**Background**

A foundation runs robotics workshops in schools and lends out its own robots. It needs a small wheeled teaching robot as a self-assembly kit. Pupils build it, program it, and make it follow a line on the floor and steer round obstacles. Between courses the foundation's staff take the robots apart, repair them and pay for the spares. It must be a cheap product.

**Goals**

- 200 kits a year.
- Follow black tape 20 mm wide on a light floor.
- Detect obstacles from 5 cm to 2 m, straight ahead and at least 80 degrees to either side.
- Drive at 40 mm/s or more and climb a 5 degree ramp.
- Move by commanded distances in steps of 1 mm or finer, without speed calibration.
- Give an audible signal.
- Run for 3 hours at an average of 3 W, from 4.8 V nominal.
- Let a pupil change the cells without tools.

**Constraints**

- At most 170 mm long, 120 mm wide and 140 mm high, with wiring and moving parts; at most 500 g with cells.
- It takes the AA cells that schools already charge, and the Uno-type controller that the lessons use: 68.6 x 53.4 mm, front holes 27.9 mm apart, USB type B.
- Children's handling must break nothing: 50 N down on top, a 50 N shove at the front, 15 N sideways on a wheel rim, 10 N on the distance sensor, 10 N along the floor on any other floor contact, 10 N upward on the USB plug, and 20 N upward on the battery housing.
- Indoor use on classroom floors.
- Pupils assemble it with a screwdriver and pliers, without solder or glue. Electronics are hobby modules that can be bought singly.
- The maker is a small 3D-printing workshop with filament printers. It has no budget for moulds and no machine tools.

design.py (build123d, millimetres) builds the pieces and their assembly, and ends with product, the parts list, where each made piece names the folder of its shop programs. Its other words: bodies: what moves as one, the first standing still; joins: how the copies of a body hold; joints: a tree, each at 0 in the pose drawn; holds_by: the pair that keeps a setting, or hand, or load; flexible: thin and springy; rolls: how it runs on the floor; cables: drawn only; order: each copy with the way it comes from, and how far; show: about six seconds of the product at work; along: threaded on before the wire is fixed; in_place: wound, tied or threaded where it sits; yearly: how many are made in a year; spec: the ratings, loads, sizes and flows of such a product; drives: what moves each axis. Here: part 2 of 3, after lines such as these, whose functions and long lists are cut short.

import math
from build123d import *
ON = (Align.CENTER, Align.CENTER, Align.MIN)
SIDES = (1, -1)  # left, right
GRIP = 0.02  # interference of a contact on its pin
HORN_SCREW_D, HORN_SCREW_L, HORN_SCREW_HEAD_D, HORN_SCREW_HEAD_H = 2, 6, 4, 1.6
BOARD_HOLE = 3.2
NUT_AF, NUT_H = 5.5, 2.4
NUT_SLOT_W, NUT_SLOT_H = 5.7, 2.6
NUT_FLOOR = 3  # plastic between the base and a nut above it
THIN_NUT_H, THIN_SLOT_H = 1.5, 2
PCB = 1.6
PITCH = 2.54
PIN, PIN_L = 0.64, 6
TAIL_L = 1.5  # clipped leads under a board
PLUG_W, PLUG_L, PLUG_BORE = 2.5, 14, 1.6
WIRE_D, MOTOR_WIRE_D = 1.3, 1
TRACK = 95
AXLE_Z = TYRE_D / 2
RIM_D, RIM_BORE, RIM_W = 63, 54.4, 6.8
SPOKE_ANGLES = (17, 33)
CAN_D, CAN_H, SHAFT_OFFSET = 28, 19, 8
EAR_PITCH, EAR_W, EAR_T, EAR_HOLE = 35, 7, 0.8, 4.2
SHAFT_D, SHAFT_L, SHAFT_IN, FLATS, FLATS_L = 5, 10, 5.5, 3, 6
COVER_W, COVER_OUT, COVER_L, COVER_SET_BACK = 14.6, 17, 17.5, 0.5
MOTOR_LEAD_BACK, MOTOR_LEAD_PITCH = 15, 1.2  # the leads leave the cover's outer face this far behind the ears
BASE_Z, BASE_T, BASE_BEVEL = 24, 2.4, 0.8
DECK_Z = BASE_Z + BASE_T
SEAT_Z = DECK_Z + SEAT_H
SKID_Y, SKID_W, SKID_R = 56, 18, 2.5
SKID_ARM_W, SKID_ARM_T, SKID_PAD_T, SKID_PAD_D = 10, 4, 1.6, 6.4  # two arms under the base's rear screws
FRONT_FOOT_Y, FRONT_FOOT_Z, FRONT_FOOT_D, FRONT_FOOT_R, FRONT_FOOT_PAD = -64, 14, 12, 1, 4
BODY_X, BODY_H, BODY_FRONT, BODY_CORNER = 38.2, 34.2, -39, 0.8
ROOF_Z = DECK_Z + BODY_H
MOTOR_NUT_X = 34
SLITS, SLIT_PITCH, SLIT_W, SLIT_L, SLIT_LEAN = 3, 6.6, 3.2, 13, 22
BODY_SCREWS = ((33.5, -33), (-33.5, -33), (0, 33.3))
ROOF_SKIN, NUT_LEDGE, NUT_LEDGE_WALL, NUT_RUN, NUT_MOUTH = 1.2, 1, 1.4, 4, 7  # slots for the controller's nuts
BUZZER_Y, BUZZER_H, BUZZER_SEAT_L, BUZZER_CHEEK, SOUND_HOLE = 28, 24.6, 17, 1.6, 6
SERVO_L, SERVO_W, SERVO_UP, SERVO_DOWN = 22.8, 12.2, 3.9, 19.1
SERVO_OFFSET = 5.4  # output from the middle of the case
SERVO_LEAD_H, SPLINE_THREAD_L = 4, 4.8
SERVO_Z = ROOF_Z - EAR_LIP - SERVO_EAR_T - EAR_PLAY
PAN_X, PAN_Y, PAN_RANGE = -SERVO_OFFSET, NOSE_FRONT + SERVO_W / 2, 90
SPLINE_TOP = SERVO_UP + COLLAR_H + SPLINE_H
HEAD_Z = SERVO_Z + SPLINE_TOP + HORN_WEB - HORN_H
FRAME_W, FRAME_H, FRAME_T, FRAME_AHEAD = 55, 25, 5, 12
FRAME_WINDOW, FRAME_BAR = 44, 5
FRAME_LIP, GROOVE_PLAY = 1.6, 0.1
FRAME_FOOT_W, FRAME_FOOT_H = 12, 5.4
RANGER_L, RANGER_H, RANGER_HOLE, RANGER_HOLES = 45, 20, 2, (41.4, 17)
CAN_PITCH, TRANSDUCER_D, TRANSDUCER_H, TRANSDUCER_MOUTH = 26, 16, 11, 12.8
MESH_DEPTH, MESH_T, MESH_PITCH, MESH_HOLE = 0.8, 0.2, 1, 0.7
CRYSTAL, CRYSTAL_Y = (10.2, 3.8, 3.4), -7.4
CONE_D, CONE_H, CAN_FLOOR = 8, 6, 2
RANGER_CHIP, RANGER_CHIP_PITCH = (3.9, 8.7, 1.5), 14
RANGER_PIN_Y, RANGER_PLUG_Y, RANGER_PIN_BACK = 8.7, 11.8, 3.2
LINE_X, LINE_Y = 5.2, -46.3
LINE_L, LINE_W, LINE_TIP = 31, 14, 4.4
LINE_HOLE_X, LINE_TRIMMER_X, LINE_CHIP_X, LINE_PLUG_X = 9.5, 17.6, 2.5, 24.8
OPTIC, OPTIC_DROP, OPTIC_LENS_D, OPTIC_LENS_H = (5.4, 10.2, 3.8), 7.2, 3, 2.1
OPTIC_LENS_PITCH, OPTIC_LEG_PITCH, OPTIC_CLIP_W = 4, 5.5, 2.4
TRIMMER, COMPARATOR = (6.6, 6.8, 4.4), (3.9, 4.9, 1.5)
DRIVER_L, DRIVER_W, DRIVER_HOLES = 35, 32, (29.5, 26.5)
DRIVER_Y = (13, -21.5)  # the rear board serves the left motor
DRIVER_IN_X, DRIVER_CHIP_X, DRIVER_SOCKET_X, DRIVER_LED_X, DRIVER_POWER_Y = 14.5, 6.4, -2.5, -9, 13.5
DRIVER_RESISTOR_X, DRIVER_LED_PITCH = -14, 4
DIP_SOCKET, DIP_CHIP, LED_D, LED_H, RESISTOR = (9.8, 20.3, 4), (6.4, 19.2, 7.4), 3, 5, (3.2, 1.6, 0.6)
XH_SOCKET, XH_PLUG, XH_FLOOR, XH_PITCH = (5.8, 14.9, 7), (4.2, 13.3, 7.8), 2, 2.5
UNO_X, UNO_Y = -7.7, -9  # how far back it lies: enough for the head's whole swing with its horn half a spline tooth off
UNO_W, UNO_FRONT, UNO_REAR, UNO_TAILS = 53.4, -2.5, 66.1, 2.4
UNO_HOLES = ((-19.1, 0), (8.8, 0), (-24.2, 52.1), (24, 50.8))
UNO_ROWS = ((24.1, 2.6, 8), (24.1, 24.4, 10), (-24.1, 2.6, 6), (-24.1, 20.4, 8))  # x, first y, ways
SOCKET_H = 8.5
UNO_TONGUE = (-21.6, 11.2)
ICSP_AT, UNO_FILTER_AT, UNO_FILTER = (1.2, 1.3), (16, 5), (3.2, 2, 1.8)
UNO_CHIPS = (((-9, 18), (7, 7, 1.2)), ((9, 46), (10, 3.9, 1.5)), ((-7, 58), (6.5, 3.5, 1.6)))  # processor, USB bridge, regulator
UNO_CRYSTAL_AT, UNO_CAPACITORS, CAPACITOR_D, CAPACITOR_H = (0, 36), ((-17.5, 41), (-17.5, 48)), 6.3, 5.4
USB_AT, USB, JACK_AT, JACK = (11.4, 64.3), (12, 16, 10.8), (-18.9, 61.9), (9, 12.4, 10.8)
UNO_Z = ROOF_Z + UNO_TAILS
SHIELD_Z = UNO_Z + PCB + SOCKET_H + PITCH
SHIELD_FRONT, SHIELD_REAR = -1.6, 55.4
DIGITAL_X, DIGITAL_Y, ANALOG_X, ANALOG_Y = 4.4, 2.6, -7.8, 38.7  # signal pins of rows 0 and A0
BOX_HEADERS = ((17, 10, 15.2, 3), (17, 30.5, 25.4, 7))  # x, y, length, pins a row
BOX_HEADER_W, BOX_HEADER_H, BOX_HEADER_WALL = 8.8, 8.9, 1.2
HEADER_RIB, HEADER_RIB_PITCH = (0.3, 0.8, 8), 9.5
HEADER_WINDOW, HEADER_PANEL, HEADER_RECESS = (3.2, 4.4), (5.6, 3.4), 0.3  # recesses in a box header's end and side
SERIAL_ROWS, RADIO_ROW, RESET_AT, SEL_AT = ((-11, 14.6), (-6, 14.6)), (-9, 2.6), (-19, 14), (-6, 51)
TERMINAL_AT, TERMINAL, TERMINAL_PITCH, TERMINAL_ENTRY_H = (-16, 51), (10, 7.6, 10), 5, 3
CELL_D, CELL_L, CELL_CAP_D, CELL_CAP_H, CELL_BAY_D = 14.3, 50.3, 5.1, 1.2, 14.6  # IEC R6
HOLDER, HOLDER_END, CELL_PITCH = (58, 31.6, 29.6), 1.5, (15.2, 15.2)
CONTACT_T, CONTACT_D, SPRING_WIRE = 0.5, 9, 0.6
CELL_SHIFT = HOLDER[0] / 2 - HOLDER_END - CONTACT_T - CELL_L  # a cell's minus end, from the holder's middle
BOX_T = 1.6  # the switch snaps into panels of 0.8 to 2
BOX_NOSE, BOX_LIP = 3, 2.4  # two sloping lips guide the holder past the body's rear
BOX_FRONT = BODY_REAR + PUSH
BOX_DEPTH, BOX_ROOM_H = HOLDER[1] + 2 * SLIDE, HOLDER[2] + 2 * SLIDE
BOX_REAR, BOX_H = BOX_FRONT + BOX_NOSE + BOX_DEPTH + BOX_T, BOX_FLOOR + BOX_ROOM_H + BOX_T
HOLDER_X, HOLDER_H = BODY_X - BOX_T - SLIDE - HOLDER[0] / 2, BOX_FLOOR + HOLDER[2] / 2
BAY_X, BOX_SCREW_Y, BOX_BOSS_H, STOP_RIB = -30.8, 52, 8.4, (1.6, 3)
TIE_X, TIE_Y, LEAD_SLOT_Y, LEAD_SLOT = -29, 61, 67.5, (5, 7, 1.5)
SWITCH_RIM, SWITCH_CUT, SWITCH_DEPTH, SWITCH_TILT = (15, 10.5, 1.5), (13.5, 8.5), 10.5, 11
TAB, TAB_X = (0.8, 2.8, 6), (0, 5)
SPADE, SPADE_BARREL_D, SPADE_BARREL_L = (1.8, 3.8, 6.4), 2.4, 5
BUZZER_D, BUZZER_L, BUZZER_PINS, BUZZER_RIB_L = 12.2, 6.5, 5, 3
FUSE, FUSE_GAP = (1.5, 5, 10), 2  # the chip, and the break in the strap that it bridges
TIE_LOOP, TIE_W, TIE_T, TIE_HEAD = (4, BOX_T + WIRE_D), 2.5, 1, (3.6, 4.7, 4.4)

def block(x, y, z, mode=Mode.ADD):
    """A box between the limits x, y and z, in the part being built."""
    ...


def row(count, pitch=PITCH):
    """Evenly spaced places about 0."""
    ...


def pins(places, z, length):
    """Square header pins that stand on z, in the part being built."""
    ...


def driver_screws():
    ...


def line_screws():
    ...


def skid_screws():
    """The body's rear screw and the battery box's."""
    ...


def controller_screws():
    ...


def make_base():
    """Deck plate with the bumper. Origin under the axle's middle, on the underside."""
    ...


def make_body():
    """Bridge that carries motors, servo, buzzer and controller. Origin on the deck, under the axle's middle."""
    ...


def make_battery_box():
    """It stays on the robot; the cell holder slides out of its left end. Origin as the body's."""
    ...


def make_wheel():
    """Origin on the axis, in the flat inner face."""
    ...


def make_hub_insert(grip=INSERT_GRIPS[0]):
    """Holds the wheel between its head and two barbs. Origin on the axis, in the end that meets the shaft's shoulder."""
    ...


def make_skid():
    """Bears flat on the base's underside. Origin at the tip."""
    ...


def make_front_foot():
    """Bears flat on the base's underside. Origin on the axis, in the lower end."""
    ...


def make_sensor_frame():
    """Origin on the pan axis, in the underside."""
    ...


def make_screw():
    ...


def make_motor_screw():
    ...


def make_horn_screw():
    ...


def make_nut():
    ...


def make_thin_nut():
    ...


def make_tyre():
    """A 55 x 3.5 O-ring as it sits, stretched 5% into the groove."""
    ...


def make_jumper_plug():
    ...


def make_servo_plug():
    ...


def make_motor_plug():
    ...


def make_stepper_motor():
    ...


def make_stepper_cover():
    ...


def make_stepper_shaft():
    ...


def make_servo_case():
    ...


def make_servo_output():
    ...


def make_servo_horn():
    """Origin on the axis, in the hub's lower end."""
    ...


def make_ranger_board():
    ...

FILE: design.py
def make_ranger_cans():
    outer, mouth = TRANSDUCER_D / 2, TRANSDUCER_MOUTH / 2
    with BuildPart() as can:
        with BuildSketch(Plane.XZ) as section:
            Polygon((0, 0), (outer + 0.2, 0), (outer + 0.2, 0.6), (outer, 0.8), (outer, TRANSDUCER_H), (mouth, TRANSDUCER_H), (mouth, CAN_FLOOR), (0, CAN_FLOOR), align=None)
            fillet(section.vertices().group_by(Axis.Y)[-1].sort_by(Axis.X)[-1], 0.6)
        revolve(axis=Axis.Z)
        with Locations((0, 0, CAN_FLOOR)):
            Cylinder(CONE_D / 2, CONE_H, align=ON)  # sounding cone
        with Locations((0, 0, CAN_FLOOR + CONE_H - 1.5)):
            Cone(0.8, CONE_D / 2 - 0.4, 1.5, align=ON, mode=Mode.SUBTRACT)
    with BuildPart() as cans:
        with Locations(*[(x, 0, PCB) for x in row(2, CAN_PITCH)]):
            add(can.part)
    return cans.part


def make_ranger_mesh():
    """Black gauze over each transducer, and the black lining behind it."""
    mouth, top = TRANSDUCER_MOUTH / 2, TRANSDUCER_H - MESH_DEPTH
    with BuildPart() as gauze:
        with BuildSketch(Plane.XZ):
            Polygon((CONE_D / 2, CAN_FLOOR), (mouth, CAN_FLOOR), (mouth, top), (0, top), (0, top - MESH_T), (mouth - MESH_T, top - MESH_T),
                    (mouth - MESH_T, CAN_FLOOR + MESH_T), (CONE_D / 2, CAN_FLOOR + MESH_T), align=None)
        revolve(axis=Axis.Z)
        with Locations(Location((0, 0, top), (0, 0, 45))):
            with Locations(*[(x, y) for x in row(11, MESH_PITCH) for y in row(11, MESH_PITCH) if math.hypot(x, y) < mouth - 0.7]):
                Box(MESH_HOLE, MESH_HOLE, 4 * MESH_T, mode=Mode.SUBTRACT)
    with BuildPart() as mesh:
        with Locations(*[(x, 0, PCB) for x in row(2, CAN_PITCH)]):
            add(gauze.part)
    return mesh.part


def make_ranger_chips():
    with BuildPart() as chips:
        with Locations((0, RANGER_PIN_Y, -PITCH)):
            Box(4 * PITCH, PITCH, PITCH, align=ON)  # header bar
        with Locations(*[(x, 0, -RANGER_CHIP[2]) for x in row(3, RANGER_CHIP_PITCH)]):
            Box(*RANGER_CHIP, align=ON)
    return chips.part


def make_ranger_pins():
    """Crystal, solder joints and the four angled pins."""
    with BuildPart() as metal:
        with BuildSketch(Plane.XY.offset(PCB)):
            with Locations((0, CRYSTAL_Y)):
                SlotOverall(CRYSTAL[0], CRYSTAL[1])
        extrude(amount=CRYSTAL[2])
        fillet(metal.edges().group_by(Axis.Z)[-1], 0.4)
        with BuildSketch(Plane.XY.offset(PCB)):
            with Locations((0, CRYSTAL_Y)):
                SlotOverall(CRYSTAL[0] + 0.8, CRYSTAL[1] + 0.8)
        extrude(amount=0.5)
        for x in row(4):
            with Locations((x, RANGER_PIN_Y, PCB)):
                Cone(0.85, 0.3, 1.4, align=ON)
            across = (x - PIN / 2, x + PIN / 2)
            block(across, (RANGER_PIN_Y - PIN / 2, RANGER_PIN_Y + PIN / 2), (-RANGER_PIN_BACK, -PITCH))
            block(across, (RANGER_PIN_Y - PIN / 2, RANGER_PLUG_Y + PIN_L), (-RANGER_PIN_BACK - PIN / 2, -RANGER_PIN_BACK + PIN / 2))
    return metal.part


# ======================================================== Bought: line sensor (board's underside on z = 0, optical pair under the origin)


def make_line_board():
    with BuildPart() as board:
        block((-LINE_TIP, LINE_L - LINE_TIP), (-LINE_W / 2, LINE_W / 2), (0, PCB))
        with Locations((LINE_TRIMMER_X, 0, PCB)):
            Box(*TRIMMER, align=ON)  # threshold trimmer
        with Locations((LINE_TRIMMER_X, 0, PCB + TRIMMER[2])):
            Box(3, 0.7, 2, mode=Mode.SUBTRACT)
            Box(0.7, 3, 2, mode=Mode.SUBTRACT)
        with Locations((LINE_HOLE_X, 0, 0)):
            Cylinder(BOARD_HOLE / 2, PCB, align=ON, mode=Mode.SUBTRACT)
    return board.part


def make_line_optic():
    """The reflective pair, the comparator and the header's bar."""
    low = -OPTIC_DROP - OPTIC[2]
    with BuildPart() as optic:
        with Locations((0, 0, low)):
            Box(*OPTIC, align=ON)
        chamfer(optic.edges().group_by(Axis.Z)[0].filter_by(Axis.Y), 0.5)
        with Locations((0, 0, low + 1)):
            with GridLocations(OPTIC[0], OPTIC_CLIP_W, 2, 2):
                Box(0.6, 0.5, OPTIC[2], align=ON, mode=Mode.SUBTRACT)  # slits beside the housing's clips
        with Locations(*[(0, y, low - OPTIC_LENS_H) for y in row(2, OPTIC_LENS_PITCH)]):
            Cylinder(OPTIC_LENS_D / 2, OPTIC_LENS_H, align=ON)
        fillet(optic.edges().group_by(Axis.Z)[0], 1.2)
        with Locations((0, 0, low - OPTIC_LENS_H)):
            Box(OPTIC_LENS_D, 0.8, OPTIC_LENS_H, align=ON)  # light barrier
        with Locations((LINE_CHIP_X, 0, PCB)):
            Box(*COMPARATOR, align=ON)
        block((LINE_PLUG_X - PITCH, LINE_PLUG_X), (-2 * PITCH, 2 * PITCH), (PCB, PCB + PITCH))
    return optic.part


def make_line_pins():
    z = PCB + PITCH / 2
    with BuildPart() as metal:
        with Locations(*[(x, y, -OPTIC_DROP) for x in row(2) for y in row(2, OPTIC_LEG_PITCH)]):
            Box(0.5, 0.5, OPTIC_DROP, align=ON)  # legs of the optical pair
        for y in row(4):
            block((LINE_PLUG_X, LINE_PLUG_X + PIN_L), (y - PIN / 2, y + PIN / 2), (z - PIN / 2, z + PIN / 2))
        pins([(LINE_PLUG_X - PITCH, y) for y in row(4)], -TAIL_L, TAIL_L)
    return metal.part


# ======================================================== Bought: driver board (underside on z = 0)


def driver_pins():
    """IN1 to IN4, plus and minus."""
    return [*[(DRIVER_IN_X, y) for y in row(4)], *[(x, DRIVER_POWER_Y) for x in row(4)[:1:-1]]]


def make_driver_board():
    with BuildPart() as board:
        with BuildSketch():
            RectangleRounded(DRIVER_L, DRIVER_W, 1)
            with GridLocations(*DRIVER_HOLES, 2, 2):
                Circle(BOARD_HOLE / 2, mode=Mode.SUBTRACT)
        extrude(amount=PCB)
    return board.part


def make_driver_chip():
    """The ULN2003 in its socket, the header bars and the link that switches the motor on."""
    with BuildPart() as chip:
        with Locations((DRIVER_CHIP_X, 0, PCB)):
            Box(*DIP_SOCKET, align=ON)
            Box(*DIP_CHIP, align=ON)
        with Locations((DRIVER_IN_X, 0, PCB)):
            Box(PITCH, 4 * PITCH, PITCH, align=ON)
        with Locations((0, DRIVER_POWER_Y, PCB)):
            Box(4 * PITCH, PITCH, PITCH, align=ON)
            with Locations((-PITCH, 0)):
                Box(2 * PITCH - 0.2, PLUG_W, PITCH + PIN_L, align=ON)
    return chip.part


def make_driver_socket():
    with BuildPart() as socket:
        with Locations((DRIVER_SOCKET_X, 0, PCB)):
            Box(*XH_SOCKET, align=ON)
            with Locations((0, 0, XH_FLOOR)):
                Box(XH_PLUG[0] - GRIP, XH_PLUG[1] - GRIP, XH_PLUG[2], align=ON, mode=Mode.SUBTRACT)
                with Locations(*[(XH_SOCKET[0] / 2, y, 1.5) for y in row(2, 4 * XH_PITCH)]):
                    Box(2, 1.2, XH_SOCKET[2], align=ON, mode=Mode.SUBTRACT)  # keyways
    return socket.part


def make_driver_lamps():
    with BuildPart() as lamps:
        with Locations(*[(DRIVER_LED_X, y, PCB) for y in row(4, DRIVER_LED_PITCH)]):
            Cylinder(LED_D / 2, LED_H, align=ON)
        fillet(lamps.edges().group_by(Axis.Z)[-1], 1.4)
    return lamps.part


def make_driver_pins():
    with BuildPart() as metal:
        pins(driver_pins(), PCB + PITCH, PIN_L)
        pins([(DRIVER_SOCKET_X, y) for y in row(5, XH_PITCH)], PCB + XH_FLOOR, XH_SOCKET[2] - XH_FLOOR)
        with Locations(*[(DRIVER_RESISTOR_X, y, PCB) for y in row(4, DRIVER_LED_PITCH)]):
            Box(*RESISTOR, align=ON)  # the lamps' resistors
    return metal.part


# ======================================================== Bought: controller and shield (underside on z = 0)


def uno_ways():
    return [(x, y + k * PITCH) for x, y, ways in UNO_ROWS for k in range(ways)]


def uno_outline(front, rear):
    """The Uno's outline, with the tongue at its front edge."""
    half, step = UNO_W / 2, front + PITCH
    right, left = UNO_TONGUE
    return [(-half, step), (right - PITCH, step), (right, front), (left, front), (left + PITCH, step), (half, step), (half, rear), (-half, rear)]


def icsp_pins():
    return [(ICSP_AT[0] + x, ICSP_AT[1] + y) for x in row(3) for y in row(2)]


def make_controller_board():
    with BuildPart() as board:
        with BuildSketch():
            Polygon(*uno_outline(UNO_FRONT, UNO_REAR), align=None)
            with Locations(*UNO_HOLES):
                Circle(BOARD_HOLE / 2, mode=Mode.SUBTRACT)
        extrude(amount=PCB)
    return board.part


def make_controller_sockets():
    """Header sockets, barrel socket, chips and the programming header's bar."""
    with BuildPart() as black:
        for x, y, ways in UNO_ROWS:
            block((x - PLUG_W / 2, x + PLUG_W / 2), (y - PITCH / 2, y + (ways - 0.5) * PITCH), (PCB, PCB + SOCKET_H))
        with Locations(*[(x, y, PCB + SOCKET_H - PIN_L) for x, y in uno_ways()]):
            Box(PIN - GRIP, PIN - GRIP, PIN_L, align=ON, mode=Mode.SUBTRACT)
        with Locations((*ICSP_AT, PCB)):
            Box(3 * PITCH, 2 * PITCH, PITCH, align=ON)
        for at, size in UNO_CHIPS:
            with Locations((*at, PCB)):
                Box(*size, align=ON)
        with Locations((*JACK_AT, PCB)):
            Box(*JACK, align=ON)
            with Locations(Location((0, JACK[1] / 2, JACK[2] - JACK[0] / 2), (90, 0, 0))):
                Cylinder(3.15, 9, align=ON, mode=Mode.SUBTRACT)  # 5.5 x 2.1 barrel plug
                Cylinder(1, 9, align=ON)
    return black.part


def make_controller_metal():
    """USB socket, crystal, capacitors, programming pins and the solder tails that the board stands on."""
    with BuildPart() as metal:
        with Locations((*USB_AT, PCB)):
            Box(*USB, align=ON)
            with Locations((0, USB[1] / 4, USB[2] / 2)):
                Box(8.5, 8, 7.8, mode=Mode.SUBTRACT)  # USB type B
                Box(5.6, 8, 3.2)
        with BuildSketch(Plane.XY.offset(PCB)):
            with Locations(UNO_CRYSTAL_AT):
                SlotOverall(CRYSTAL[0], CRYSTAL[1])
        extrude(amount=CRYSTAL[2])
        with Locations(*[(*at, PCB) for at in UNO_CAPACITORS]):
            Cylinder(CAPACITOR_D / 2, CAPACITOR_H, align=ON)
        with Locations((*UNO_FILTER_AT, PCB)):
            Box(*UNO_FILTER, align=ON)
        pins(icsp_pins(), PCB + PITCH, PIN_L)
        pins([*uno_ways(), *icsp_pins()], -UNO_TAILS, UNO_TAILS)
    return metal.part


def shield_pin(channel, column):
    """channel: 0 to 15, or "A0" to "A5"; column: "S" signal, "V" supply, "G" ground."""
    across = "SVG".index(column) * PITCH
    if isinstance(channel, str):
        return ANALOG_X + across, ANALOG_Y - int(channel[1]) * PITCH
    return DIGITAL_X + across, DIGITAL_Y + (channel + channel // 4) * PITCH


def shield_field():
    """All signal, supply and ground pins, and the rows for serial and radio modules."""
    channels = [*range(16), *[f"A{k}" for k in range(6)]]
    serial = [(x, y + v) for x, y in SERIAL_ROWS for v in row(4)]
    return [*[shield_pin(c, k) for c in channels for k in "SVG"], *serial, *[(RADIO_ROW[0] + u, RADIO_ROW[1]) for u in row(6)]]


def make_shield_board():
    with BuildPart() as board:
        with BuildSketch():
            Polygon(*uno_outline(SHIELD_FRONT, SHIELD_REAR), align=None)
        extrude(amount=PCB)
    return board.part


def make_shield_headers():
    with BuildPart() as bars:
        with BuildSketch(Plane.XY.offset(PCB)):
            with Locations(*shield_field()):
                Rectangle(PITCH + 0.02, PITCH + 0.02)
        extrude(amount=PITCH)
        for x, y, length, _ in BOX_HEADERS:
            with Locations((x, y, PCB)):
                Box(BOX_HEADER_W, length, BOX_HEADER_H, align=ON)
                with Locations((0, 0, PITCH)):
                    Box(BOX_HEADER_W - 2 * BOX_HEADER_WALL, length - 2 * BOX_HEADER_WALL, BOX_HEADER_H, align=ON, mode=Mode.SUBTRACT)
                    with Locations((-BOX_HEADER_W / 2, 0)):
                        Box(3 * BOX_HEADER_WALL, 4.4, BOX_HEADER_H, align=ON, mode=Mode.SUBTRACT)  # keyway
                    with GridLocations(0, length, 1, 2):
                        Box(HEADER_WINDOW[0], 2 * HEADER_RECESS, HEADER_WINDOW[1], align=ON, mode=Mode.SUBTRACT)
                with Locations(*[((BOX_HEADER_W + HEADER_RIB[0]) / 2, v) for v in row(int(length / HEADER_RIB_PITCH) + 1, HEADER_RIB_PITCH)]):
                    Box(*HEADER_RIB, align=ON)
        x, y = BOX_HEADERS[1][:2]
        with Locations((x + BOX_HEADER_W / 2, y + HEADER_RIB_PITCH / 2, PCB + PITCH)):
            Box(2 * HEADER_RECESS, *HEADER_PANEL, align=ON, mode=Mode.SUBTRACT)
        with Locations((*SEL_AT, PCB)):
            Box(PLUG_W, 2 * PITCH, PITCH + PIN_L, align=ON)  # the SEL link on its two pins
        with Locations((*RESET_AT, PCB)):
            Box(6, 6, 3.4, align=ON)
            Cylinder(1.7, 5, align=ON)  # reset button
        for x, y, ways in UNO_ROWS:
            block((x - PLUG_W / 2, x + PLUG_W / 2), (y - PITCH / 2, y + (ways - 0.5) * PITCH), (-PITCH, 0))
            with Locations(*[Location((x + s * PLUG_W / 2, y + (k + 0.5) * PITCH, -PITCH), (0, 0, 45)) for s in SIDES for k in range(ways - 1)]):
                Box(0.5, 0.5, PITCH, align=ON, mode=Mode.SUBTRACT)  # break-off notches
    return bars.part


def make_shield_pins():
    boxed = [(x + u, y + v) for x, y, _, count in BOX_HEADERS for u in row(2) for v in row(count)]
    with BuildPart() as metal:
        pins([*shield_field(), *boxed], PCB + PITCH, PIN_L)
        pins(uno_ways(), -PITCH - PIN_L, PIN_L)
        with Locations(*[(x, y, PCB) for x, y in uno_ways()]):
            Cone(0.85, 0.3, 1.4, align=ON)  # solder joints
        pins([*shield_field(), *boxed], -TAIL_L, TAIL_L)
    return metal.part


def make_shield_terminal():
    with BuildPart() as terminal:
        with Locations((*TERMINAL_AT, PCB)):
            Box(*TERMINAL, align=ON)
            with GridLocations(TERMINAL_PITCH, 0, 2, 1):
                with Locations((0, 2, TERMINAL_ENTRY_H)):
                    Box(2.8, TERMINAL[1] - 2, 3, mode=Mode.SUBTRACT)  # wire entries
                with Locations((0, 0, TERMINAL[2])):
                    Hole(1.8, 1.5)
                    Box(3.6, 0.6, 4.4, mode=Mode.SUBTRACT)  # the screws' slots
    return terminal.part


# ======================================================== Bought: supply and buzzer


def cell_places():
    """y, z and the way of the plus pole: each cell is turned round from its neighbours."""
    return [(s * CELL_PITCH[0] / 2, t * CELL_PITCH[1] / 2, -s * t) for s in SIDES for t in SIDES]


def holder_straps():
    """Three straps put the cells in series; two tags take the leads."""
    face, (across, up) = HOLDER[0] / 2 - HOLDER_END, CELL_PITCH
    with BuildPart(mode=Mode.PRIVATE) as straps:
        with BuildSketch(Plane.YZ.offset(face - CONTACT_T)):
            with GridLocations(across, 0, 2, 1):
                SlotCenterToCenter(up, CONTACT_D, rotation=90)
        with BuildSketch(Plane.YZ.offset(-face)):
            with Locations((0, up / 2)):
                SlotCenterToCenter(across, CONTACT_D)
                Rectangle(FUSE_GAP, CONTACT_D, mode=Mode.SUBTRACT)
            with Locations(*[(y, -up / 2) for y in row(2, across)]):
                Circle(CONTACT_D / 2)
        extrude(amount=CONTACT_T)
        with Locations(*[Plane((-face, y, -up / 2), z_dir=(-1, 0, 0)) for y in row(2, across)]):
            Cylinder(1, HOLDER_END, align=ON)  # rivets
    return straps.part


def make_fuse():
    """Resettable chip in the holder's middle strap, so that it guards the leads too. Origin as the holder's."""
    with BuildPart() as fuse:
        with Locations((HOLDER_END + CONTACT_T / 2 - HOLDER[0] / 2, 0, CELL_PITCH[1] / 2)):
            Box(*FUSE)
        add(holder_straps(), mode=Mode.SUBTRACT)
    return fuse.part


def make_cell_holder():
    """Two cells above and two below. Origin in its middle."""
    length, width, height = HOLDER
    with BuildPart() as holder:
        Box(*HOLDER)
        fillet(holder.edges().filter_by(Axis.X), 2)
        with BuildSketch(Plane.YZ):
            with Locations(*[(y, z) for y, z, _ in cell_places()]):
                Circle(CELL_BAY_D / 2)
            with Locations(*[(0, t * (CELL_PITCH[1] + height) / 2) for t in SIDES]):
                Rectangle(width, height)
        extrude(amount=length / 2 - HOLDER_END, both=True, mode=Mode.SUBTRACT)
        add([holder_straps(), make_fuse()], mode=Mode.SUBTRACT)
    return holder.part


def make_holder_contacts():
    seat = HOLDER[0] / 2 - HOLDER_END - CONTACT_T - SPRING_WIRE / 2 - 0.01
    coil = Helix(pitch=(seat + CELL_SHIFT) / 3, height=seat + CELL_SHIFT, radius=3.4, cone_angle=-18)  # its last turn presses 0.3 on the cell
    with BuildPart() as spring:
        with BuildSketch(Plane(coil @ 0, z_dir=coil % 0)):
            Circle(SPRING_WIRE / 2)
        sweep(path=coil, is_frenet=True)
    with BuildPart() as contacts:
        add(holder_straps())
        with Locations(*[Location((-way * seat, y, z), (0, 90 * way, 0)) for y, z, way in cell_places()]):
            add(spring.part)
    return contacts.part


def make_cell():
    with BuildPart() as cell:
        Cylinder(CELL_D / 2, CELL_L - CELL_CAP_H, align=ON)
        fillet(cell.edges().filter_by(GeomType.CIRCLE), 0.5)
        Cylinder(CELL_CAP_D / 2, CELL_L, align=ON)
    return cell.part


def make_switch_housing():
    """The rim seats on the panel at z = 0; the rocker faces +z and tips about y."""
    length, width = SWITCH_CUT
    with BuildPart() as housing:
        Box(*SWITCH_RIM, align=ON)
        fillet(housing.edges().filter_by(Axis.Z), 1)
        chamfer(housing.faces().sort_by(Axis.Z)[-1].edges(), 0.5)
        with Locations((0, 0, -SWITCH_DEPTH)):
            Box(length - 0.3, width - 0.3, SWITCH_DEPTH, align=ON)
        with BuildSketch(Plane.XZ):  # snap wedges
            end = length / 2 - 0.2
            Polygon((end, -BOX_T + 0.2), (end, -0.65 * SWITCH_DEPTH), (end + 0.75, -BOX_T - 0.4), align=None)
            mirror(about=Plane.YZ)
        extrude(amount=1.8, both=True)
        with Locations((0, 0, -4)):
            Box(length - 2.3, width - 1.7, SWITCH_DEPTH, align=ON, mode=Mode.SUBTRACT)  # the rocker's well
        with Locations(Location((0, 0, SWITCH_RIM[2] / 2), (90, 0, 0))):
            Cylinder(0.65, width - 0.8, mode=Mode.SUBTRACT)
        with Locations(*[(x, 0, -SWITCH_DEPTH - TAB[2]) for x in TAB_X]):
            Box(*TAB, align=ON)
    return housing.part


def make_switch_rocker():
    """Origin on its pivot."""
    length, width = SWITCH_CUT
    radius, top = length / 2 - 1.3, SWITCH_RIM[2] / 2 + 0.3
    edge = top + radius * math.tan(math.radians(SWITCH_TILT))
    with BuildPart() as rocker:
        with BuildSketch(Plane.XZ):
            Circle(radius)
            Polygon((0, top), (-radius, edge), (-radius, -2), (radius, -2), (radius, edge), align=None, mode=Mode.INTERSECT)
        extrude(amount=width / 2 - 1, both=True)
        Cylinder(0.6, width - 0.9, rotation=(90, 0, 0))
    return rocker.part


def make_spade():
    """2.8 mm push-on terminal. Origin in its mouth; the wire comes from +z."""
    with BuildPart() as spade:
        Box(*SPADE, align=ON)
        with Locations((0, 0, SPADE[2])):
            Cylinder(SPADE_BARREL_D / 2, SPADE_BARREL_L, align=ON)
            Cylinder(WIRE_D / 2 + 0.1, SPADE_BARREL_L, align=ON, mode=Mode.SUBTRACT)
        Box(TAB[0] - GRIP, TAB[1], TAB[2], align=ON, mode=Mode.SUBTRACT)
    return spade.part


def make_cable_tie():
    """Drawn round a strip of the box's top and three leads that run along y beneath it, its tail cut off. Origin in the loop's middle."""
    width, height = TIE_LOOP
    with BuildPart() as tie:
        with BuildSketch(Plane.XZ):
            RectangleRounded(width + 2 * TIE_T, height + 2 * TIE_T, TIE_T)
            Rectangle(width, height, mode=Mode.SUBTRACT)
        extrude(amount=TIE_W / 2, both=True)
        with Locations((0, 0, -height / 2 - TIE_HEAD[2] / 2)):
            Box(*TIE_HEAD)
            Box(TIE_HEAD[0], TIE_W + 0.6, TIE_T, mode=Mode.SUBTRACT)  # slot for the tail
    return tie.part


def make_buzzer():
    """The sound hole lies at the origin; the pins point to +z."""
    with BuildPart() as buzzer:
        Cylinder(BUZZER_D / 2, BUZZER_L, align=ON)
        chamfer(buzzer.edges().filter_by(GeomType.CIRCLE), 0.3)
        Cylinder(1, 2, align=ON, mode=Mode.SUBTRACT)
    return buzzer.part


def make_buzzer_pins():
    with BuildPart() as metal:
        pins([(x, 0) for x in row(2, BUZZER_PINS)], BUZZER_L, PIN_L)
    return metal.part


# ======================================================== Places

FROM_BELOW = Rot(180, 0, 0)
on_deck = Pos(0, 0, DECK_Z)
motor_at = [Plane((s * (BODY_X + EAR_T), 0, AXLE_Z), x_dir=(0, -s, 0), z_dir=(s, 0, 0)).location for s in SIDES]
shaft_at = [at * Rot(0, 0, angle) for at, angle in zip(motor_at, SPOKE_ANGLES)]
wheel_at = [at * Pos(0, 0, (TRACK - RIM_W) / 2 - BODY_X - EAR_T) for at in shaft_at]
ear_at = [at * Pos(x, -SHAFT_OFFSET, 0) for at in motor_at for x in row(2, EAR_PITCH)]
servo_at = Pos(PAN_X, PAN_Y, SERVO_Z)
head_at = Pos(PAN_X, PAN_Y, HEAD_Z)
ranger_at = head_at * Pos(0, FRAME_LIP + PCB - FRAME_AHEAD - FRAME_T, FRAME_BAR + RANGER_H / 2) * Rot(90, 0, 0)
line_at = [Pos(s * LINE_X, LINE_Y, SEAT_Z) * Rot(0, 0, 90 - 90 * s) for s in SIDES]
driver_at = [Pos(0, y, SEAT_Z) for y in DRIVER_Y]
motor_plug_at = [at * Pos(DRIVER_SOCKET_X, 0, PCB + XH_FLOOR) for at in driver_at]
uno_at = Pos(UNO_X, UNO_Y, UNO_Z)
shield_at = Pos(UNO_X, UNO_Y, SHIELD_Z)
holder_at = on_deck * Pos(HOLDER_X, BOX_FRONT + BOX_NOSE + BOX_DEPTH / 2, HOLDER_H)
switch_at = Plane((BAY_X, BOX_REAR, DECK_Z + HOLDER_H), x_dir=(0, 0, 1), z_dir=(0, 1, 0)).location
spade_at = [switch_at * Pos(x, 0, -SWITCH_DEPTH) * FROM_BELOW for x in TAB_X]
tie_at = on_deck * Pos(TIE_X, TIE_Y, BOX_H - TIE_LOOP[1] / 2)
buzzer_at = Plane((BUZZER_CHEEK - BODY_X, BUZZER_Y, DECK_Z + BUZZER_H), x_dir=(0, 1, 0), z_dir=(1, 0, 0)).location

# Screws 1-2 line sensors, 3-10 drivers, 11-13 body, 14 battery box, 15-16 controller, 17 front foot; nuts 1-14 likewise, 15-18 motors, 19 front foot.
# The controller has no spacers: its front stands on its solder tails, kept there by two lightly drawn screws that the roof locks; the battery box holds its rear.
board_screws = [*line_screws(), *driver_screws()]
deck_screws = [*BODY_SCREWS[:2], *skid_screws()]
screw_at = [*[Pos(x, y, BASE_Z) * FROM_BELOW for x, y in (*board_screws, *BODY_SCREWS[:2])],
            *[Pos(x, y, BASE_Z - SKID_PAD_T) * FROM_BELOW for x, y in skid_screws()], *[uno_at * Pos(x, y, PCB) for x, y in UNO_HOLES[:2]],
            Pos(0, FRONT_FOOT_Y, BASE_Z - FRONT_FOOT_PAD) * FROM_BELOW]
nut_at = [*[Pos(x, y, SEAT_Z + PCB) for x, y in board_screws],
          *[on_deck * Pos(x, y, NUT_FLOOR) * Rot(0, 0, turn) for (x, y), turn in zip(deck_screws, (0, 0, 90, 0))],
          *[at * Pos(0, 0, MOTOR_NUT_X + NUT_SLOT_H - NUT_H - BODY_X - EAR_T) for at in ear_at],
          Pos(0, FRONT_FOOT_Y, DECK_Z)]
thin_nut_at = [Location((x, y, ROOF_Z - ROOF_SKIN - THIN_NUT_H), (0, 0, 90)) for x, y in controller_screws()]


def on_shield(channel, column):
    return shield_at * Pos(*shield_pin(channel, column), PCB + PITCH)


def on_driver(k):
    return [driver_at[k] * Pos(x, y, PCB + PITCH) for x, y in driver_pins()]


def on_line_sensor(k):
    """The header runs A0, D0, GND, VCC; A0 stays free."""
    return [line_at[k] * Pos(LINE_PLUG_X, y, PCB + PITCH / 2) * Rot(0, 90, 0) for y in row(4)[1:]]


on_ranger = [ranger_at * Pos(x, RANGER_PLUG_Y, -RANGER_PIN_BACK) * Rot(-90, 0, 0) for x in row(4)]
on_buzzer = [buzzer_at * Pos(x, 0, BUZZER_L) for x in row(2, BUZZER_PINS)]

# The 24 jumpers, by ribbon: the pins that take their far plugs, those plugs' places, their shield pins and their colours
JUMPERS = {
    "left driver": ("Driver pins-1", on_driver(0), [(4, "S"), (5, "S"), (6, "S"), (7, "S"), (7, "V"), (7, "G")], ["green", "blue", "purple", "grey", "white", "black"]),
    "right driver": ("Driver pins-2", on_driver(1), [("A0", "S"), ("A1", "S"), ("A2", "S"), ("A3", "S"), (3, "V"), (3, "G")], ["yellow", "green", "blue", "orange", "red", "brown"]),
    "left line": ("Line sensor pins-1", on_line_sensor(0), [(8, "S"), (8, "G"), (8, "V")], ["orange", "red", "brown"]),
    "right line": ("Line sensor pins-2", on_line_sensor(1), [(9, "S"), (9, "G"), (9, "V")], ["orange", "red", "brown"]),
    "buzzer": ("Buzzer pins-1", on_buzzer, [(11, "S"), (11, "G")], ["red", "blue"]),
    "ranger": ("Ranger pins-1", on_ranger, [(13, "G"), (12, "S"), (13, "S"), (13, "V")], ["black", "white", "grey", "purple"]),
}
far_plugs = [(owner, at) for owner, places, _, _ in JUMPERS.values() for at in places]
shield_plugs = [("Shield pins-1", on_shield(*pin)) for _, _, ends, _ in JUMPERS.values() for pin in ends]
plugs = far_plugs + shield_plugs

# ======================================================== Wires

X, Y, Z = Vector(1, 0, 0), Vector(0, 1, 0), Vector(0, 0, 1)
ALONG_SLIT = Z.rotate(Axis.X, -SLIT_LEAN)

# Each ribbon's middle, from its device to the shield; a fourth entry turns the ribbon's width that way. Inside the body
ROUTES = {
    "left driver": [(20, 15, 53.5, Y), (26, 17, 57), (28, 18, 64), (28, 18, 76), (26, 15, 89), (20, 11, 99), (11, 9, 104), (2, 8, 103, Y)],
    "left driver supply": [(9, 26, 53), (18, 25, 54), (25, 23, 56), (28, 22, 63), (28, 22, 76), (27, 19, 90), (21, 16, 101), (12, 14, 106), (5, 14, 103)],
    "left driver ground": [(7, 27, 55), (17, 28, 55), (25, 26, 56), (30, 24, 65), (36, 20, 74), (44, 17, 81), (47, 16, 93), (45, 15, 106), (38, 14, 116), (24, 12, 121), (11, 11, 118), (4, 11, 108)],
    "right driver": [(20, -23, 53.5, Y), (27, -24, 56), (33, -24, 62), (39, -25, 68, Y - X), (42, -23, 76), (42, -18, 86, -X), (36, -9, 99), (26, 4, 113), (12, 15, 118, -Y - Z), (-2, 23, 116), (-12, 25, 107, -Y)],
    "right driver supply": [(19, -14, 54.6, Y), (25.4, -14, 57.4), (28, -13, 63), (30, -8, 68), (35, -1, 74), (42, 4, 81), (45, 6, 92, X), (41, 8, 104), (30, 13, 113)],
    "left line": [(51, -47, 35, Y), (53, -51, 44), (48, -56, 53, Y + Z), (40, -58, 59), (31, -55, 62, Z), (26, -48, 59), (27, -39, 54, Z), (31, -33, 53), (37, -31.5, 53, ALONG_SLIT),
                  (42, -27, 57), (40, -15, 68), (36, -7, 79), (29, -1, 92), (20, 6, 104), (10, 14, 109, -Z), (2, 16, 104, X)],
    "right line": [(-49, -47, 35, -Y), (-50, -50, 43), (-45, -53, 51), (-37, -52, 56, Z), (-31, -46, 55), (-28, -39, 52), (-31, -33, 52), (-37, -32, 52, ALONG_SLIT),
                   (-44, -30, 58), (-49, -25, 69), (-51, -16, 85), (-46, -5, 100), (-35, 3, 108), (-21, 10, 112), (-8, 16, 110), (-1, 19, 103, X)],
    "buzzer": [(-7, 22, 52, X), (-9, 10, 52), (-13, -4, 52), (-16, -17, 53), (-24, -24, 54), (-31, -25, 54, ALONG_SLIT), (-37, -24, 54, ALONG_SLIT), (-42, -20, 59), (-43, -10, 69),
               (-47, -2, 88), (-41, 8, 102), (-29, 18, 110), (-15, 28, 113), (-4, 27, 106, X)],
    "servo": [(-17, -40, 41, Y), (-21, -35, 41), (-22, -28, 43), (-25, -22, 47), (-30, -19, 51, ALONG_SLIT), (-37, -18, 53, ALONG_SLIT), (-41, -13, 59), (-40, -4, 69), (-40, 4, 85),
              (-34, 9, 98), (-22, 14, 104), (-10, 18, 105), (-3, 24, 101, X)],
    "ranger": [(-6, -51, 116, X), (-8, -44, 122), (-13, -28, 121), (-15, -12, 116), (-17, 12, 116), (-8, 40, 113), (12, 58, 109), (27, 59, 104), (29, 49, 101), (20, 41, 105), (10, 35, 108), (2, 32, 104, -X)],
    "left motor": [(14, -1, 53.5, Y), (6, -2, 51, Y), (2, -1, 45, Y), (6, 2, 40, Y), (11, 5, 45, Y), (7, 9, 51, Y), (0, 12, 49, Y)],
    "right motor": [(-16.5, 0, 51, Y), (-11, 0, 46.5, Y), (-6, -2, 43, Y), (-9, -7, 39, Y), (-16, -11, 43, Y), (-13, -16, 49, Y), (-6, -20, 49, Y)],
    "plus slack": [(-22.7, 55, 36.6), (-22.8, 61, 41), (-22.8, 61, 48), (-22.8, 55, 52.5), (-22.8, 47, 52), (-23, 42, 46), (-23.6, 43, 38), (-24.3, 50, 33.5),
                   (-24.4, 61, 33), (-24.4, 68.5, 38), (-24.4, 70.5, 47), (-26, 70.5, 53.5), (-28.4, 67.8, 57)],
    "plus to switch": [(-29.2, 53, 57.4), (-29.8, 46, 53), (-30.6, 44.6, 47), (-30.8, 47.6, 43.8)],
    "switch to tie": [(-31.2, 48, 50), (-31.8, 47.6, 54.4), (-31.2, 52.5, 57.8)],
    "minus slack": [(-23.6, 64.6, 42), (-24.4, 61, 50), (-24.8, 53, 52), (-25.2, 46, 48), (-25.6, 45, 41), (-26, 51, 36.6), (-26.6, 58, 39), (-27, 60, 45),
                    (-27.2, 55, 49.5), (-27.4, 50, 46.5), (-27.8, 47.4, 40.6), (-28.4, 43, 38.2), (-28.2, 39.4, 41), (-27.6, 40, 46.5), (-26.6, 44, 53), (-27, 52, 57.4)],
    "supply": [(-29, 66.6, 58.9, X), (-29, 69, 62), (-28.4, 69.4, 67), (-27, 68, 73), (-25, 63, 79), (-23.7, 56, 80.4, X)],
}
# Where a ribbon parts over the shield, because its wires go to different rows or change places
FORKS = {
    "right driver supply": ([(12, 20, 115), (-4, 21, 112), (-14, 22, 103)], [(14, 9, 113), (3, 2, 108)], [(16, 7, 111), (5, 2, 106)]),
    "left line": ([], [(1.8, 18.4, 100)], [(1, 16.4, 99.5)]),
    "right line": ([], [(1.3, 22.2, 99.5)], [(-0.2, 19.2, 99.5)]),
    "ranger": ([], [], [(-2, 32, 100)], [(-1, 35, 99)]),
}


def strands(route, count, pitch):
    """The points of count wires that lie side by side along a route."""
    middle = [Vector(*point[:3]) for point in route]
    across, lines = X, []
    for k, point in enumerate(route):
        heading = (middle[min(k + 1, len(route) - 1)] - middle[max(k - 1, 0)]).normalized()
        across = point[3] if len(point) > 3 else across
        across = (across - heading * across.dot(heading)).normalized()
        lines.append([middle[k] + across * offset for offset in row(count, pitch)])
    return list(zip(*lines))

def out_of(at, *depths):
    """Points along the z of a plug or terminal, each with the way out."""
    return [((at * Pos(0, 0, depth)).position, Plane(at).z_dir) for depth in depths]


def wire(colour, start, middle, end, d=WIRE_D, on_head=0):
    """A wire that leaves by start, follows middle and enters end; its first on_head points turn with the head."""
    stations = [*start, *[(point,) for point in middle], *[(point, -way) for point, way in reversed(end)]]
    through = [["head" if k < on_head else "chassis", *[[round(v, 2) for v in each] for each in station]] for k, station in enumerate(stations)]
    return {"d": d, "finish": f"{colour} plastic", "through": through}


def in_plug(at):
    return out_of(at, PIN_L, PLUG_L)


def ribbon(route, jumpers, wires=slice(None), on_head=0):
    _, places, ends, colours = JUMPERS[jumpers]
    count = len(places[wires])
    lines = [[*line, *map(Vector, fork)] for line, fork in zip(strands(ROUTES[route], count, WIRE_D), FORKS.get(route, [[]] * count))]
    return [wire(colour, in_plug(at), line, in_plug(on_shield(*pin)), on_head=on_head) for at, pin, colour, line in zip(places[wires], ends[wires], colours[wires], lines)]


def motor_leads(k, route):
    """They rise from the cover, turn over in the roof's window and come down behind the can."""
    radius = 3 * MOTOR_WIRE_D
    centres = [motor_at[k] * Pos(-SIDES[k] * x, -SHAFT_OFFSET - COVER_OUT, -MOTOR_LEAD_BACK - radius) for x in row(5, MOTOR_LEAD_PITCH)]
    bends = [[out_of(centre * Rot(angle, 0, 0) * Pos(0, 0, radius) * Rot(90, 0, 0), 0)[0] for angle in (0, 90, 180)] for centre in centres]
    ends = [motor_plug_at[k] * Pos(0, y, 0) for y in row(5, XH_PITCH)]
    return [wire(colour, bend, line, out_of(end, XH_SOCKET[2] - XH_FLOOR, XH_PLUG[2] + 1), MOTOR_WIRE_D)
            for colour, bend, line, end in zip(("blue", "pink", "yellow", "orange", "red"), bends, strands(ROUTES[route], 5, MOTOR_LEAD_PITCH), ends)]


def servo_lead():
    starts = [servo_at * Pos(SERVO_OFFSET - SERVO_L / 2, y, SERVO_LEAD_H - SERVO_DOWN) * Rot(0, -90, 0) for y in row(3, MOTOR_WIRE_D)]
    return [wire(colour, out_of(start, 0), line, in_plug(on_shield(10, column)), MOTOR_WIRE_D)
            for colour, start, line, column in zip(("orange", "red", "brown"), starts, strands(ROUTES["servo"], 3, MOTOR_WIRE_D), "SVG")]


def supply_leads():
    """The tie anchors all three. Between it and the holder lies slack enough for the holder to come right out and be turned over."""
    plus, minus = [[((holder_at * Pos(-(HOLDER[0] + WIRE_D) / 2, s * CELL_PITCH[0] / 2, -CELL_PITCH[1] / 2)).position,)] for s in (-1, 1)]
    spades = [out_of(at, SPADE[2], SPADE[2] + SPADE_BARREL_L + 0.5) for at in spade_at]
    clamps = [out_of(shield_at * Pos(TERMINAL_AT[0] + x, TERMINAL_AT[1], PCB + TERMINAL_ENTRY_H) * Rot(-90, 0, 0), 0, TERMINAL[1]) for x in row(2, TERMINAL_PITCH)]
    tied = [[(tie_at * Pos(x, y, (WIRE_D - TIE_LOOP[1]) / 2)).position for y in (-TIE_W, 0, TIE_W)] for x in row(3, WIRE_D)]
    outside = strands(ROUTES["supply"], 2, 2 * WIRE_D)
    along = {route: [Vector(p) for p in ROUTES[route]] for route in ("plus slack", "plus to switch", "switch to tie", "minus slack")}
    return [wire("red", plus, [*along["plus slack"], *tied[1][::-1], *along["plus to switch"]], spades[0]),
            wire("red", spades[1], [*along["switch to tie"], *tied[0], *outside[0]], clamps[0]),
            wire("black", minus, [*along["minus slack"], *tied[2], *outside[1]], clamps[1])]


cables = [
    *ribbon("left driver", "left driver", slice(4)), *ribbon("left driver supply", "left driver", slice(4, 5)), *ribbon("left driver ground", "left driver", slice(5, 6)),
    *ribbon("right driver", "right driver", slice(3)), *ribbon("right driver supply", "right driver", slice(3, 6)),
    *ribbon("left line", "left line"), *ribbon("right line", "right line"), *ribbon("buzzer", "buzzer"), *ribbon("ranger", "ranger", on_head=4),
    *motor_leads(0, "left motor"), *motor_leads(1, "right motor"), *servo_lead(), *supply_leads(),
]

if __name__ == "__main__":
    wheel, insert, tyre, screw, nut, plug = make_wheel(), make_hub_insert(), make_tyre(), make_screw(), make_nut(), make_jumper_plug()
    motor, cover, shaft, motor_plug = make_stepper_motor(), make_stepper_cover(), make_stepper_shaft(), make_motor_plug()
    line_board, line_optic, line_pins, cell, motor_screw = make_line_board(), make_line_optic(), make_line_pins(), make_cell(), make_motor_screw()
    driver, driver_chip, driver_socket, driver_lamps, driver_metal = make_driver_board(), make_driver_chip(), make_driver_socket(), make_driver_lamps(), make_driver_pins()
    spade, thin_nut = make_spade(), make_thin_nut()
    assembly = Compound(children=[
        Pos(0, 0, BASE_Z) * make_base(),  # Base-1
        on_deck * make_body(),  # Body-1
        on_deck * make_battery_box(),  # Battery box-1
        Pos(0, SKID_Y, 0) * make_skid(),  # Skid-1
        Pos(0, FRONT_FOOT_Y, FRONT_FOOT_Z) * make_front_foot(),  # Front foot-1
        head_at * make_sensor_frame(),  # Sensor frame-1
        *[at * wheel for at in wheel_at],  # Wheel
        *[at * Pos(0, 0, SHAFT_L - FLATS_L) * insert for at in shaft_at],  # Hub insert
        *[at * Pos(0, 0, RIM_W / 2) * tyre for at in wheel_at],  # Tyre
        *[at * motor for at in motor_at],  # Stepper motor
        *[at * cover for at in motor_at],  # Stepper cover
        *[at * shaft for at in shaft_at],  # Stepper shaft
        *[at * motor_plug for at in motor_plug_at],  # Motor plug
        servo_at * make_servo_case(),  # Servo case-1
        servo_at * make_servo_output(),  # Servo output-1
        head_at * make_servo_horn(),  # Servo horn-1
        head_at * Pos(0, 0, FRAME_FOOT_H) * make_horn_screw(),  # Horn screw-1
        on_shield(10, "V") * make_servo_plug(),  # Servo plug-1
        ranger_at * make_ranger_board(),  # Ranger board-1
        ranger_at * make_ranger_cans(),  # Ranger cans-1
        ranger_at * make_ranger_mesh(),  # Ranger mesh-1
        ranger_at * make_ranger_chips(),  # Ranger chips-1
        ranger_at * make_ranger_pins(),  # Ranger pins-1
        *[at * line_board for at in line_at],  # Line sensor board
        *[at * line_optic for at in line_at],  # Line sensor optic
        *[at * line_pins for at in line_at],  # Line sensor pins
        *[at * driver for at in driver_at],  # Driver board
        *[at * driver_chip for at in driver_at],  # Driver chip
        *[at * driver_socket for at in driver_at],  # Driver socket
        *[at * driver_lamps for at in driver_at],  # Driver lamps
        *[at * driver_metal for at in driver_at],  # Driver pins
        uno_at * make_controller_board(),  # Controller board-1
        uno_at * make_controller_sockets(),  # Controller sockets-1
        uno_at * make_controller_metal(),  # Controller metal-1
        shield_at * make_shield_board(),  # Shield board-1
        shield_at * make_shield_headers(),  # Shield headers-1
        shield_at * make_shield_pins(),  # Shield pins-1
        shield_at * make_shield_terminal(),  # Shield terminal-1
        holder_at * make_cell_holder(),  # Cell holder-1
        holder_at * make_holder_contacts(),  # Holder contacts-1
        *[holder_at * Location((way * CELL_SHIFT, y, z), (0, 90 * way, 0)) * cell for y, z, way in cell_places()],  # Cell
        switch_at * make_switch_housing(),  # Switch housing-1
        switch_at * Location((0, 0, SWITCH_RIM[2] / 2), (0, -SWITCH_TILT, 0)) * make_switch_rocker(),  # Switch rocker-1
        *[at * spade for at in spade_at],  # Spade terminal
        holder_at * make_fuse(),  # Fuse-1
        tie_at * make_cable_tie(),  # Cable tie-1
        buzzer_at * make_buzzer(),  # Buzzer-1
        buzzer_at * make_buzzer_pins(),  # Buzzer pins-1
        *[at * plug for _, at in plugs],  # Jumper plug
        *[at * screw for at in screw_at],  # Screw
        *[at * motor_screw for at in ear_at],  # Motor screw
        *[at * nut for at in nut_at],  # Nut
        *[at * thin_nut for at in thin_nut_at],  # Thin nut
    ])


def copies(piece, *numbers):
    return [f"{piece}-{n}" for n in numbers]


def unit(name, parts):
    """The pieces of one bought unit; parts: material, finish and grams of each."""
    return {piece: {"bought": name, "material": material, "finish": finish, "grams": grams} for piece, (material, finish, grams) in parts.items()}


def plugs_on(*owners):
    return [f"Jumper plug-{k + 1}" for k, (owner, _) in enumerate(plugs) if owner in owners]


def plug_in(way, *owners, travel=PLUG_L + 2):
    """Steps that push the jumpers onto those pins, one by one."""
    return [{"put": [plug], "from": way, "travel": travel} for plug in plugs_on(*owners)]


BLUE = "#2a70a8 plastic"
UP, DOWN, AHEAD, ASTERN, LEFT, RIGHT = [0, 0, 1], [0, 0, -1], [0, -1, 0], [0, 1, 0], [1, 0, 0], [-1, 0, 0]
RANGER = ["Ranger board-1", "Ranger cans-1", "Ranger mesh-1", "Ranger chips-1", "Ranger pins-1"]
HOLDER_NAME = "battery holder 4 x AA, two by two, 250 mm leads, with a resettable PTC fuse that holds 1.6 A"

product = {
    "name": "Educational robot",
    "yearly": 200,
    "pieces": {
        "Base": {"folder": "base", "material": "PETG", "finish": BLUE},  # PETG wherever the steppers warm a piece
        "Body": {"folder": "body", "material": "PETG", "finish": BLUE},
        "Hub insert": {"folder": "hub_insert", "material": "PETG", "finish": BLUE},
        "Battery box": {"folder": "battery_box", "material": "PLA", "finish": BLUE},
        "Skid": {"folder": "skid", "material": "PLA", "finish": BLUE},
        "Front foot": {"folder": "front_foot", "material": "PLA", "finish": BLUE},
        "Sensor frame": {"folder": "sensor_frame", "material": "PLA", "finish": BLUE},
        "Wheel": {"folder": "wheel", "material": "PLA", "finish": BLUE},
        "Tyre": {"bought": "O-ring 55 x 3.5 NBR 70 Shore A, stretched to a bore of 58", "material": "rubber NBR", "finish": "black rubber", "grams": 2.2},
        "Screw": {"bought": "ISO7045 M3x10", "finish": "zinc steel"},
        "Motor screw": {"bought": "ISO7045 M3x6", "finish": "zinc steel"},
        "Nut": {"bought": "ISO4032 M3", "finish": "zinc steel"},
        "Thin nut": {"bought": "ISO4035 M3", "finish": "zinc steel"},
        "Horn screw": {"bought": "ISO7045 M2x6", "finish": "zinc steel"},
        **unit("geared stepper motor 28BYJ-48, 5 V 0.2 A, 1:64, 0.034 N m", {
            "Stepper motor": ("zinc steel", "zinc steel", 34), "Stepper cover": ("ABS", "#2f6db5 plastic", 1), "Stepper shaft": ("brass", "brass", 2)}),
        **unit("hobby servo micro 13 g MG90S, metal gears, 4.8 V, 0.18 N m", {
            "Servo case": ("PA6-GF30", "black plastic", 12.7), "Servo horn": ("PA6", "white plastic", 0.4)}),
        "Servo output": {"bought": "hobby servo micro 13 g MG90S, metal gears, 4.8 V, 0.18 N m", "material": "brass", "finish": "brass", "grams": 0.7,
                         "threads": [{"male": False, "d": HORN_SCREW_D, "pitch": 0.4, "from": [0, 0, SPLINE_TOP], "to": [0, 0, SPLINE_TOP - SPLINE_THREAD_L]}]},
        **unit("ultrasonic ranging module HC-SR04, 5 V 15 mA", {
            "Ranger board": ("FR4", "#17457a paint", 2.8), "Ranger cans": ("aluminium", "aluminium", 4.2), "Ranger mesh": ("PA6", "black plastic", 0.2),
            "Ranger chips": ("PBT-GF30", "black plastic", 0.6), "Ranger pins": ("brass", "nickel", 0.7)}),
        **unit("infrared line sensor module TCRT5000 with LM393, 1 to 25 mm, 5 V 20 mA", {
            "Line sensor board": ("FR4", "#17457a paint", 2), "Line sensor optic": ("PC", "black plastic", 0.7), "Line sensor pins": ("brass", "nickel", 0.16)}),
        **unit("stepper driver module ULN2003, 5 to 12 V, 0.5 A a channel", {
            "Driver board": ("FR4", "#1d6b3a paint", 3.4), "Driver chip": ("PBT-GF30", "black plastic", 2), "Driver socket": ("PA6", "white plastic", 0.4),
            "Driver lamps": ("PC", "red plastic", 0.4), "Driver pins": ("brass", "nickel", 0.3)}),
        **unit("controller module Uno R3, ATmega328P, 5 V 50 mA", {
            "Controller board": ("FR4", "#232a3a paint", 11), "Controller sockets": ("PBT-GF30", "black plastic", 7), "Controller metal": ("brass", "nickel", 7)}),
        **unit("input/output module Sensor Shield V5, 5 V 2 A", {
            "Shield board": ("FR4", "#17457a paint", 9), "Shield headers": ("PBT-GF30", "black plastic", 5), "Shield pins": ("brass", "nickel", 3.7),
            "Shield terminal": ("PA6", "blue plastic", 1.5)}),
        **unit("passive piezo buzzer PS1240, 12.2 x 6.5, 4 kHz, 5 V 2 mA", {"Buzzer": ("PBT-GF30", "black plastic", 0.7), "Buzzer pins": ("brass", "nickel", 0.04)}),
        **unit(HOLDER_NAME, {"Cell holder": ("PP", "black plastic", 11), "Fuse": ("epoxy", "yellow plastic", 0.1)}),
        "Holder contacts": {"bought": HOLDER_NAME, "material": "spring steel", "finish": "nickel", "grams": 2.5, "flexible": True},
        "Cell": {"bought": "rechargeable NiMH cell AA (HR6), 1.2 V 2 Ah", "material": "steel", "finish": "#3d8a4a paint", "grams": 26},
        **unit("rocker switch KCD11, 1-pole, 3 A", {
            "Switch housing": ("PA6", "black plastic", 1.4), "Switch rocker": ("PA6", "black plastic", 0.5)}),
        **unit("nylon cable tie, 2.5 wide, drawn round a bundle of 4", {"Cable tie": ("PA6", "white plastic", 0.1)}),
        **unit("crimp spade terminal 2.8 mm, female", {"Spade terminal": ("brass", "tin", 0.3)}),
        **unit("jumper wire plug, female, 1-way, 2.54 mm, 3 A", {"Jumper plug": ("ABS", "black plastic", 0.15)}),
        **unit("servo lead plug, female, 3-way, 2.54 mm, 3 A", {"Servo plug": ("ABS", "black plastic", 0.5)}),
        **unit("JST XH plug, 5-way, 2.5 mm, 3 A", {"Motor plug": ("PA6", "white plastic", 0.5)}),
    },
    "bodies": {
        "chassis": ["Base-1"],
        "left wheel": ["Wheel-1", "Hub insert-1", "Tyre-1", "Stepper shaft-1"],
        "right wheel": ["Wheel-2", "Hub insert-2", "Tyre-2", "Stepper shaft-2"],
        "head": ["Sensor frame-1", "Servo output-1", "Servo horn-1", "Horn screw-1", *RANGER, *plugs_on("Ranger pins-1")],
        "rocker": ["Switch rocker-1"],
    },
    "joins": [
        *[[f"Hub insert-{n}", f"Stepper shaft-{n}", "press"] for n in (1, 2)],  # the builder takes the size that grips
        *[[f"Tyre-{n}", f"Wheel-{n}", "press"] for n in (1, 2)],  # stretched into its groove
        *[[f"Hub insert-{n}", f"Wheel-{n}", "snap"] for n in (1, 2)],
        ["Servo case-1", "Body-1", "snap"],
        ["Ranger board-1", "Sensor frame-1", "snap"],
        ["Buzzer-1", "Body-1", "press"],  # the battery box's lug shuts it in
        ["Servo horn-1", "Sensor frame-1", "press"],  # the horn's screw clamps both
        ["Switch housing-1", "Battery box-1", "snap"],
        ["Cell holder-1", "Battery box-1", "snap"],
        ["Cable tie-1", "Battery box-1", "tie"],
        ["Nut-14", "Battery box-1", "snap"],
        *[[nut, "Body-1", "snap"] for nut in copies("Thin nut", 1, 2)],
        # Plugs and terminals hold by their contact springs, which come off by hand
        *[[f"Motor plug-{n}", f"Driver socket-{n}", "press"] for n in (1, 2)],
        ["Shield pins-1", "Controller sockets-1", "press"],
        ["Servo plug-1", "Shield pins-1", "press"],
        *[[spade, "Switch housing-1", "press"] for spade in copies("Spade terminal", 1, 2)],
        *[[f"Jumper plug-{k + 1}", owner, "press"] for k, (owner, _) in enumerate(plugs)],
    ],
    "joints": [
        {"name": "left wheel", "type": "hinge", "on": "chassis", "moves": "left wheel", "at": [BODY_X, 0, AXLE_Z], "axis": LEFT},
        {"name": "right wheel", "type": "hinge", "on": "chassis", "moves": "right wheel", "at": [-BODY_X, 0, AXLE_Z], "axis": LEFT},
        {"name": "pan", "type": "hinge", "on": "chassis", "moves": "head", "at": [PAN_X, PAN_Y, HEAD_Z], "axis": UP, "range": [-PAN_RANGE, PAN_RANGE]},
        {"name": "switch", "type": "hinge", "on": "chassis", "moves": "rocker", "at": [BAY_X, BOX_REAR + SWITCH_RIM[2] / 2, DECK_Z + HOLDER_H], "axis": LEFT,
         "range": [0, 2 * SWITCH_TILT], "holds_by": ["Switch rocker-1", "Switch housing-1"]},
    ],
    # A stepper gives its 0.034 N m at low step rates; a level floor asks 0.009 of it, a slope of 10 degrees 0.021.
    "drives": [
        {"joint": "left wheel", "by": ["Stepper motor-1", "Stepper shaft-1"], "rated": 0.034, "peak": 0.034, "speed": 90},
        {"joint": "right wheel", "by": ["Stepper motor-2", "Stepper shaft-2"], "rated": 0.034, "peak": 0.034, "speed": 90},
        {"joint": "pan", "by": ["Servo case-1", "Servo output-1"], "rated": 0.06, "peak": 0.18, "speed": 600},
    ],
    "rolls": {"along": AHEAD, "wheels": [["left wheel", "Tyre-1"], ["right wheel", "Tyre-2"]]},
    # Drive rail, 4.8 V, 0.5 A running and 1.3 A at the peak: four NiMH cells, through the holder's fuse (1.6 A) and the rocker switch (3 A),
    # which is the stop, to the shield's terminal and the supply pins of its digital rows. All three drives hang on this rail.
    # Logic rail, 50 mA: from the drive rail through the shield's SEL link, or 5 V from USB. The link is pulled before USB is plugged in:
    # the port then feeds the controller alone, meets no cell, and the rocker still cuts the drives.
    # As such kits go, there is no regulator, so the cells must be NiMH; ranges are taken with the head at rest, when the rail holds 4.6 V.
    #   Controller, 50 mA: through the shield's header pins.
    #   Left stepper, 0.2 A: its five leads to the rear driver; six jumpers to pins 4-7 and the supply of row 7.
    #   Right stepper, 0.2 A: its five leads to the front driver; six jumpers to pins A0-A3 and the supply of row 3.
    #   Servo with its potentiometer, 0.8 A stalled: its own lead to row 10.
    #   Line sensors, 20 mA each: three jumpers each to rows 8 and 9, D0 to S, GND to G, VCC to V.
    #   Piezo buzzer, 2 mA, without a coil: two jumpers to pin 11 and ground.
    #   Ranging module, 15 mA: four jumpers; echo on 12, trigger and supply on row 13.
    # Motor leads (240 long), servo lead (250) and jumpers (250) are bought with their plugs on; their spare length isn't drawn
    "cables": cables,
    "order": [
        {"put": ["Base-1"]},
        *[{"put": [f"Line sensor {part}-{n}" for part in ("board", "optic", "pins")], "from": UP, "travel": 40} for n in (1, 2)],
        *[{"put": [f"Driver {part}-{n}" for part in ("board", "chip", "socket", "lamps", "pins")], "from": UP, "travel": 30} for n in (1, 2)],
        {"put": copies("Screw", *range(1, 11)), "from": DOWN, "travel": 15},
        {"put": copies("Nut", *range(1, 11)), "from": UP, "travel": 30},
        {"put": ["Front foot-1"], "from": DOWN, "travel": 15},
        {"put": ["Screw-17"], "from": DOWN, "travel": 30},
        {"put": ["Nut-19"], "from": UP, "travel": 30},
        *plug_in(UP, "Driver pins-1", "Driver pins-2"),
        *plug_in(LEFT, "Line sensor pins-1"),
        *plug_in(RIGHT, "Line sensor pins-2"),
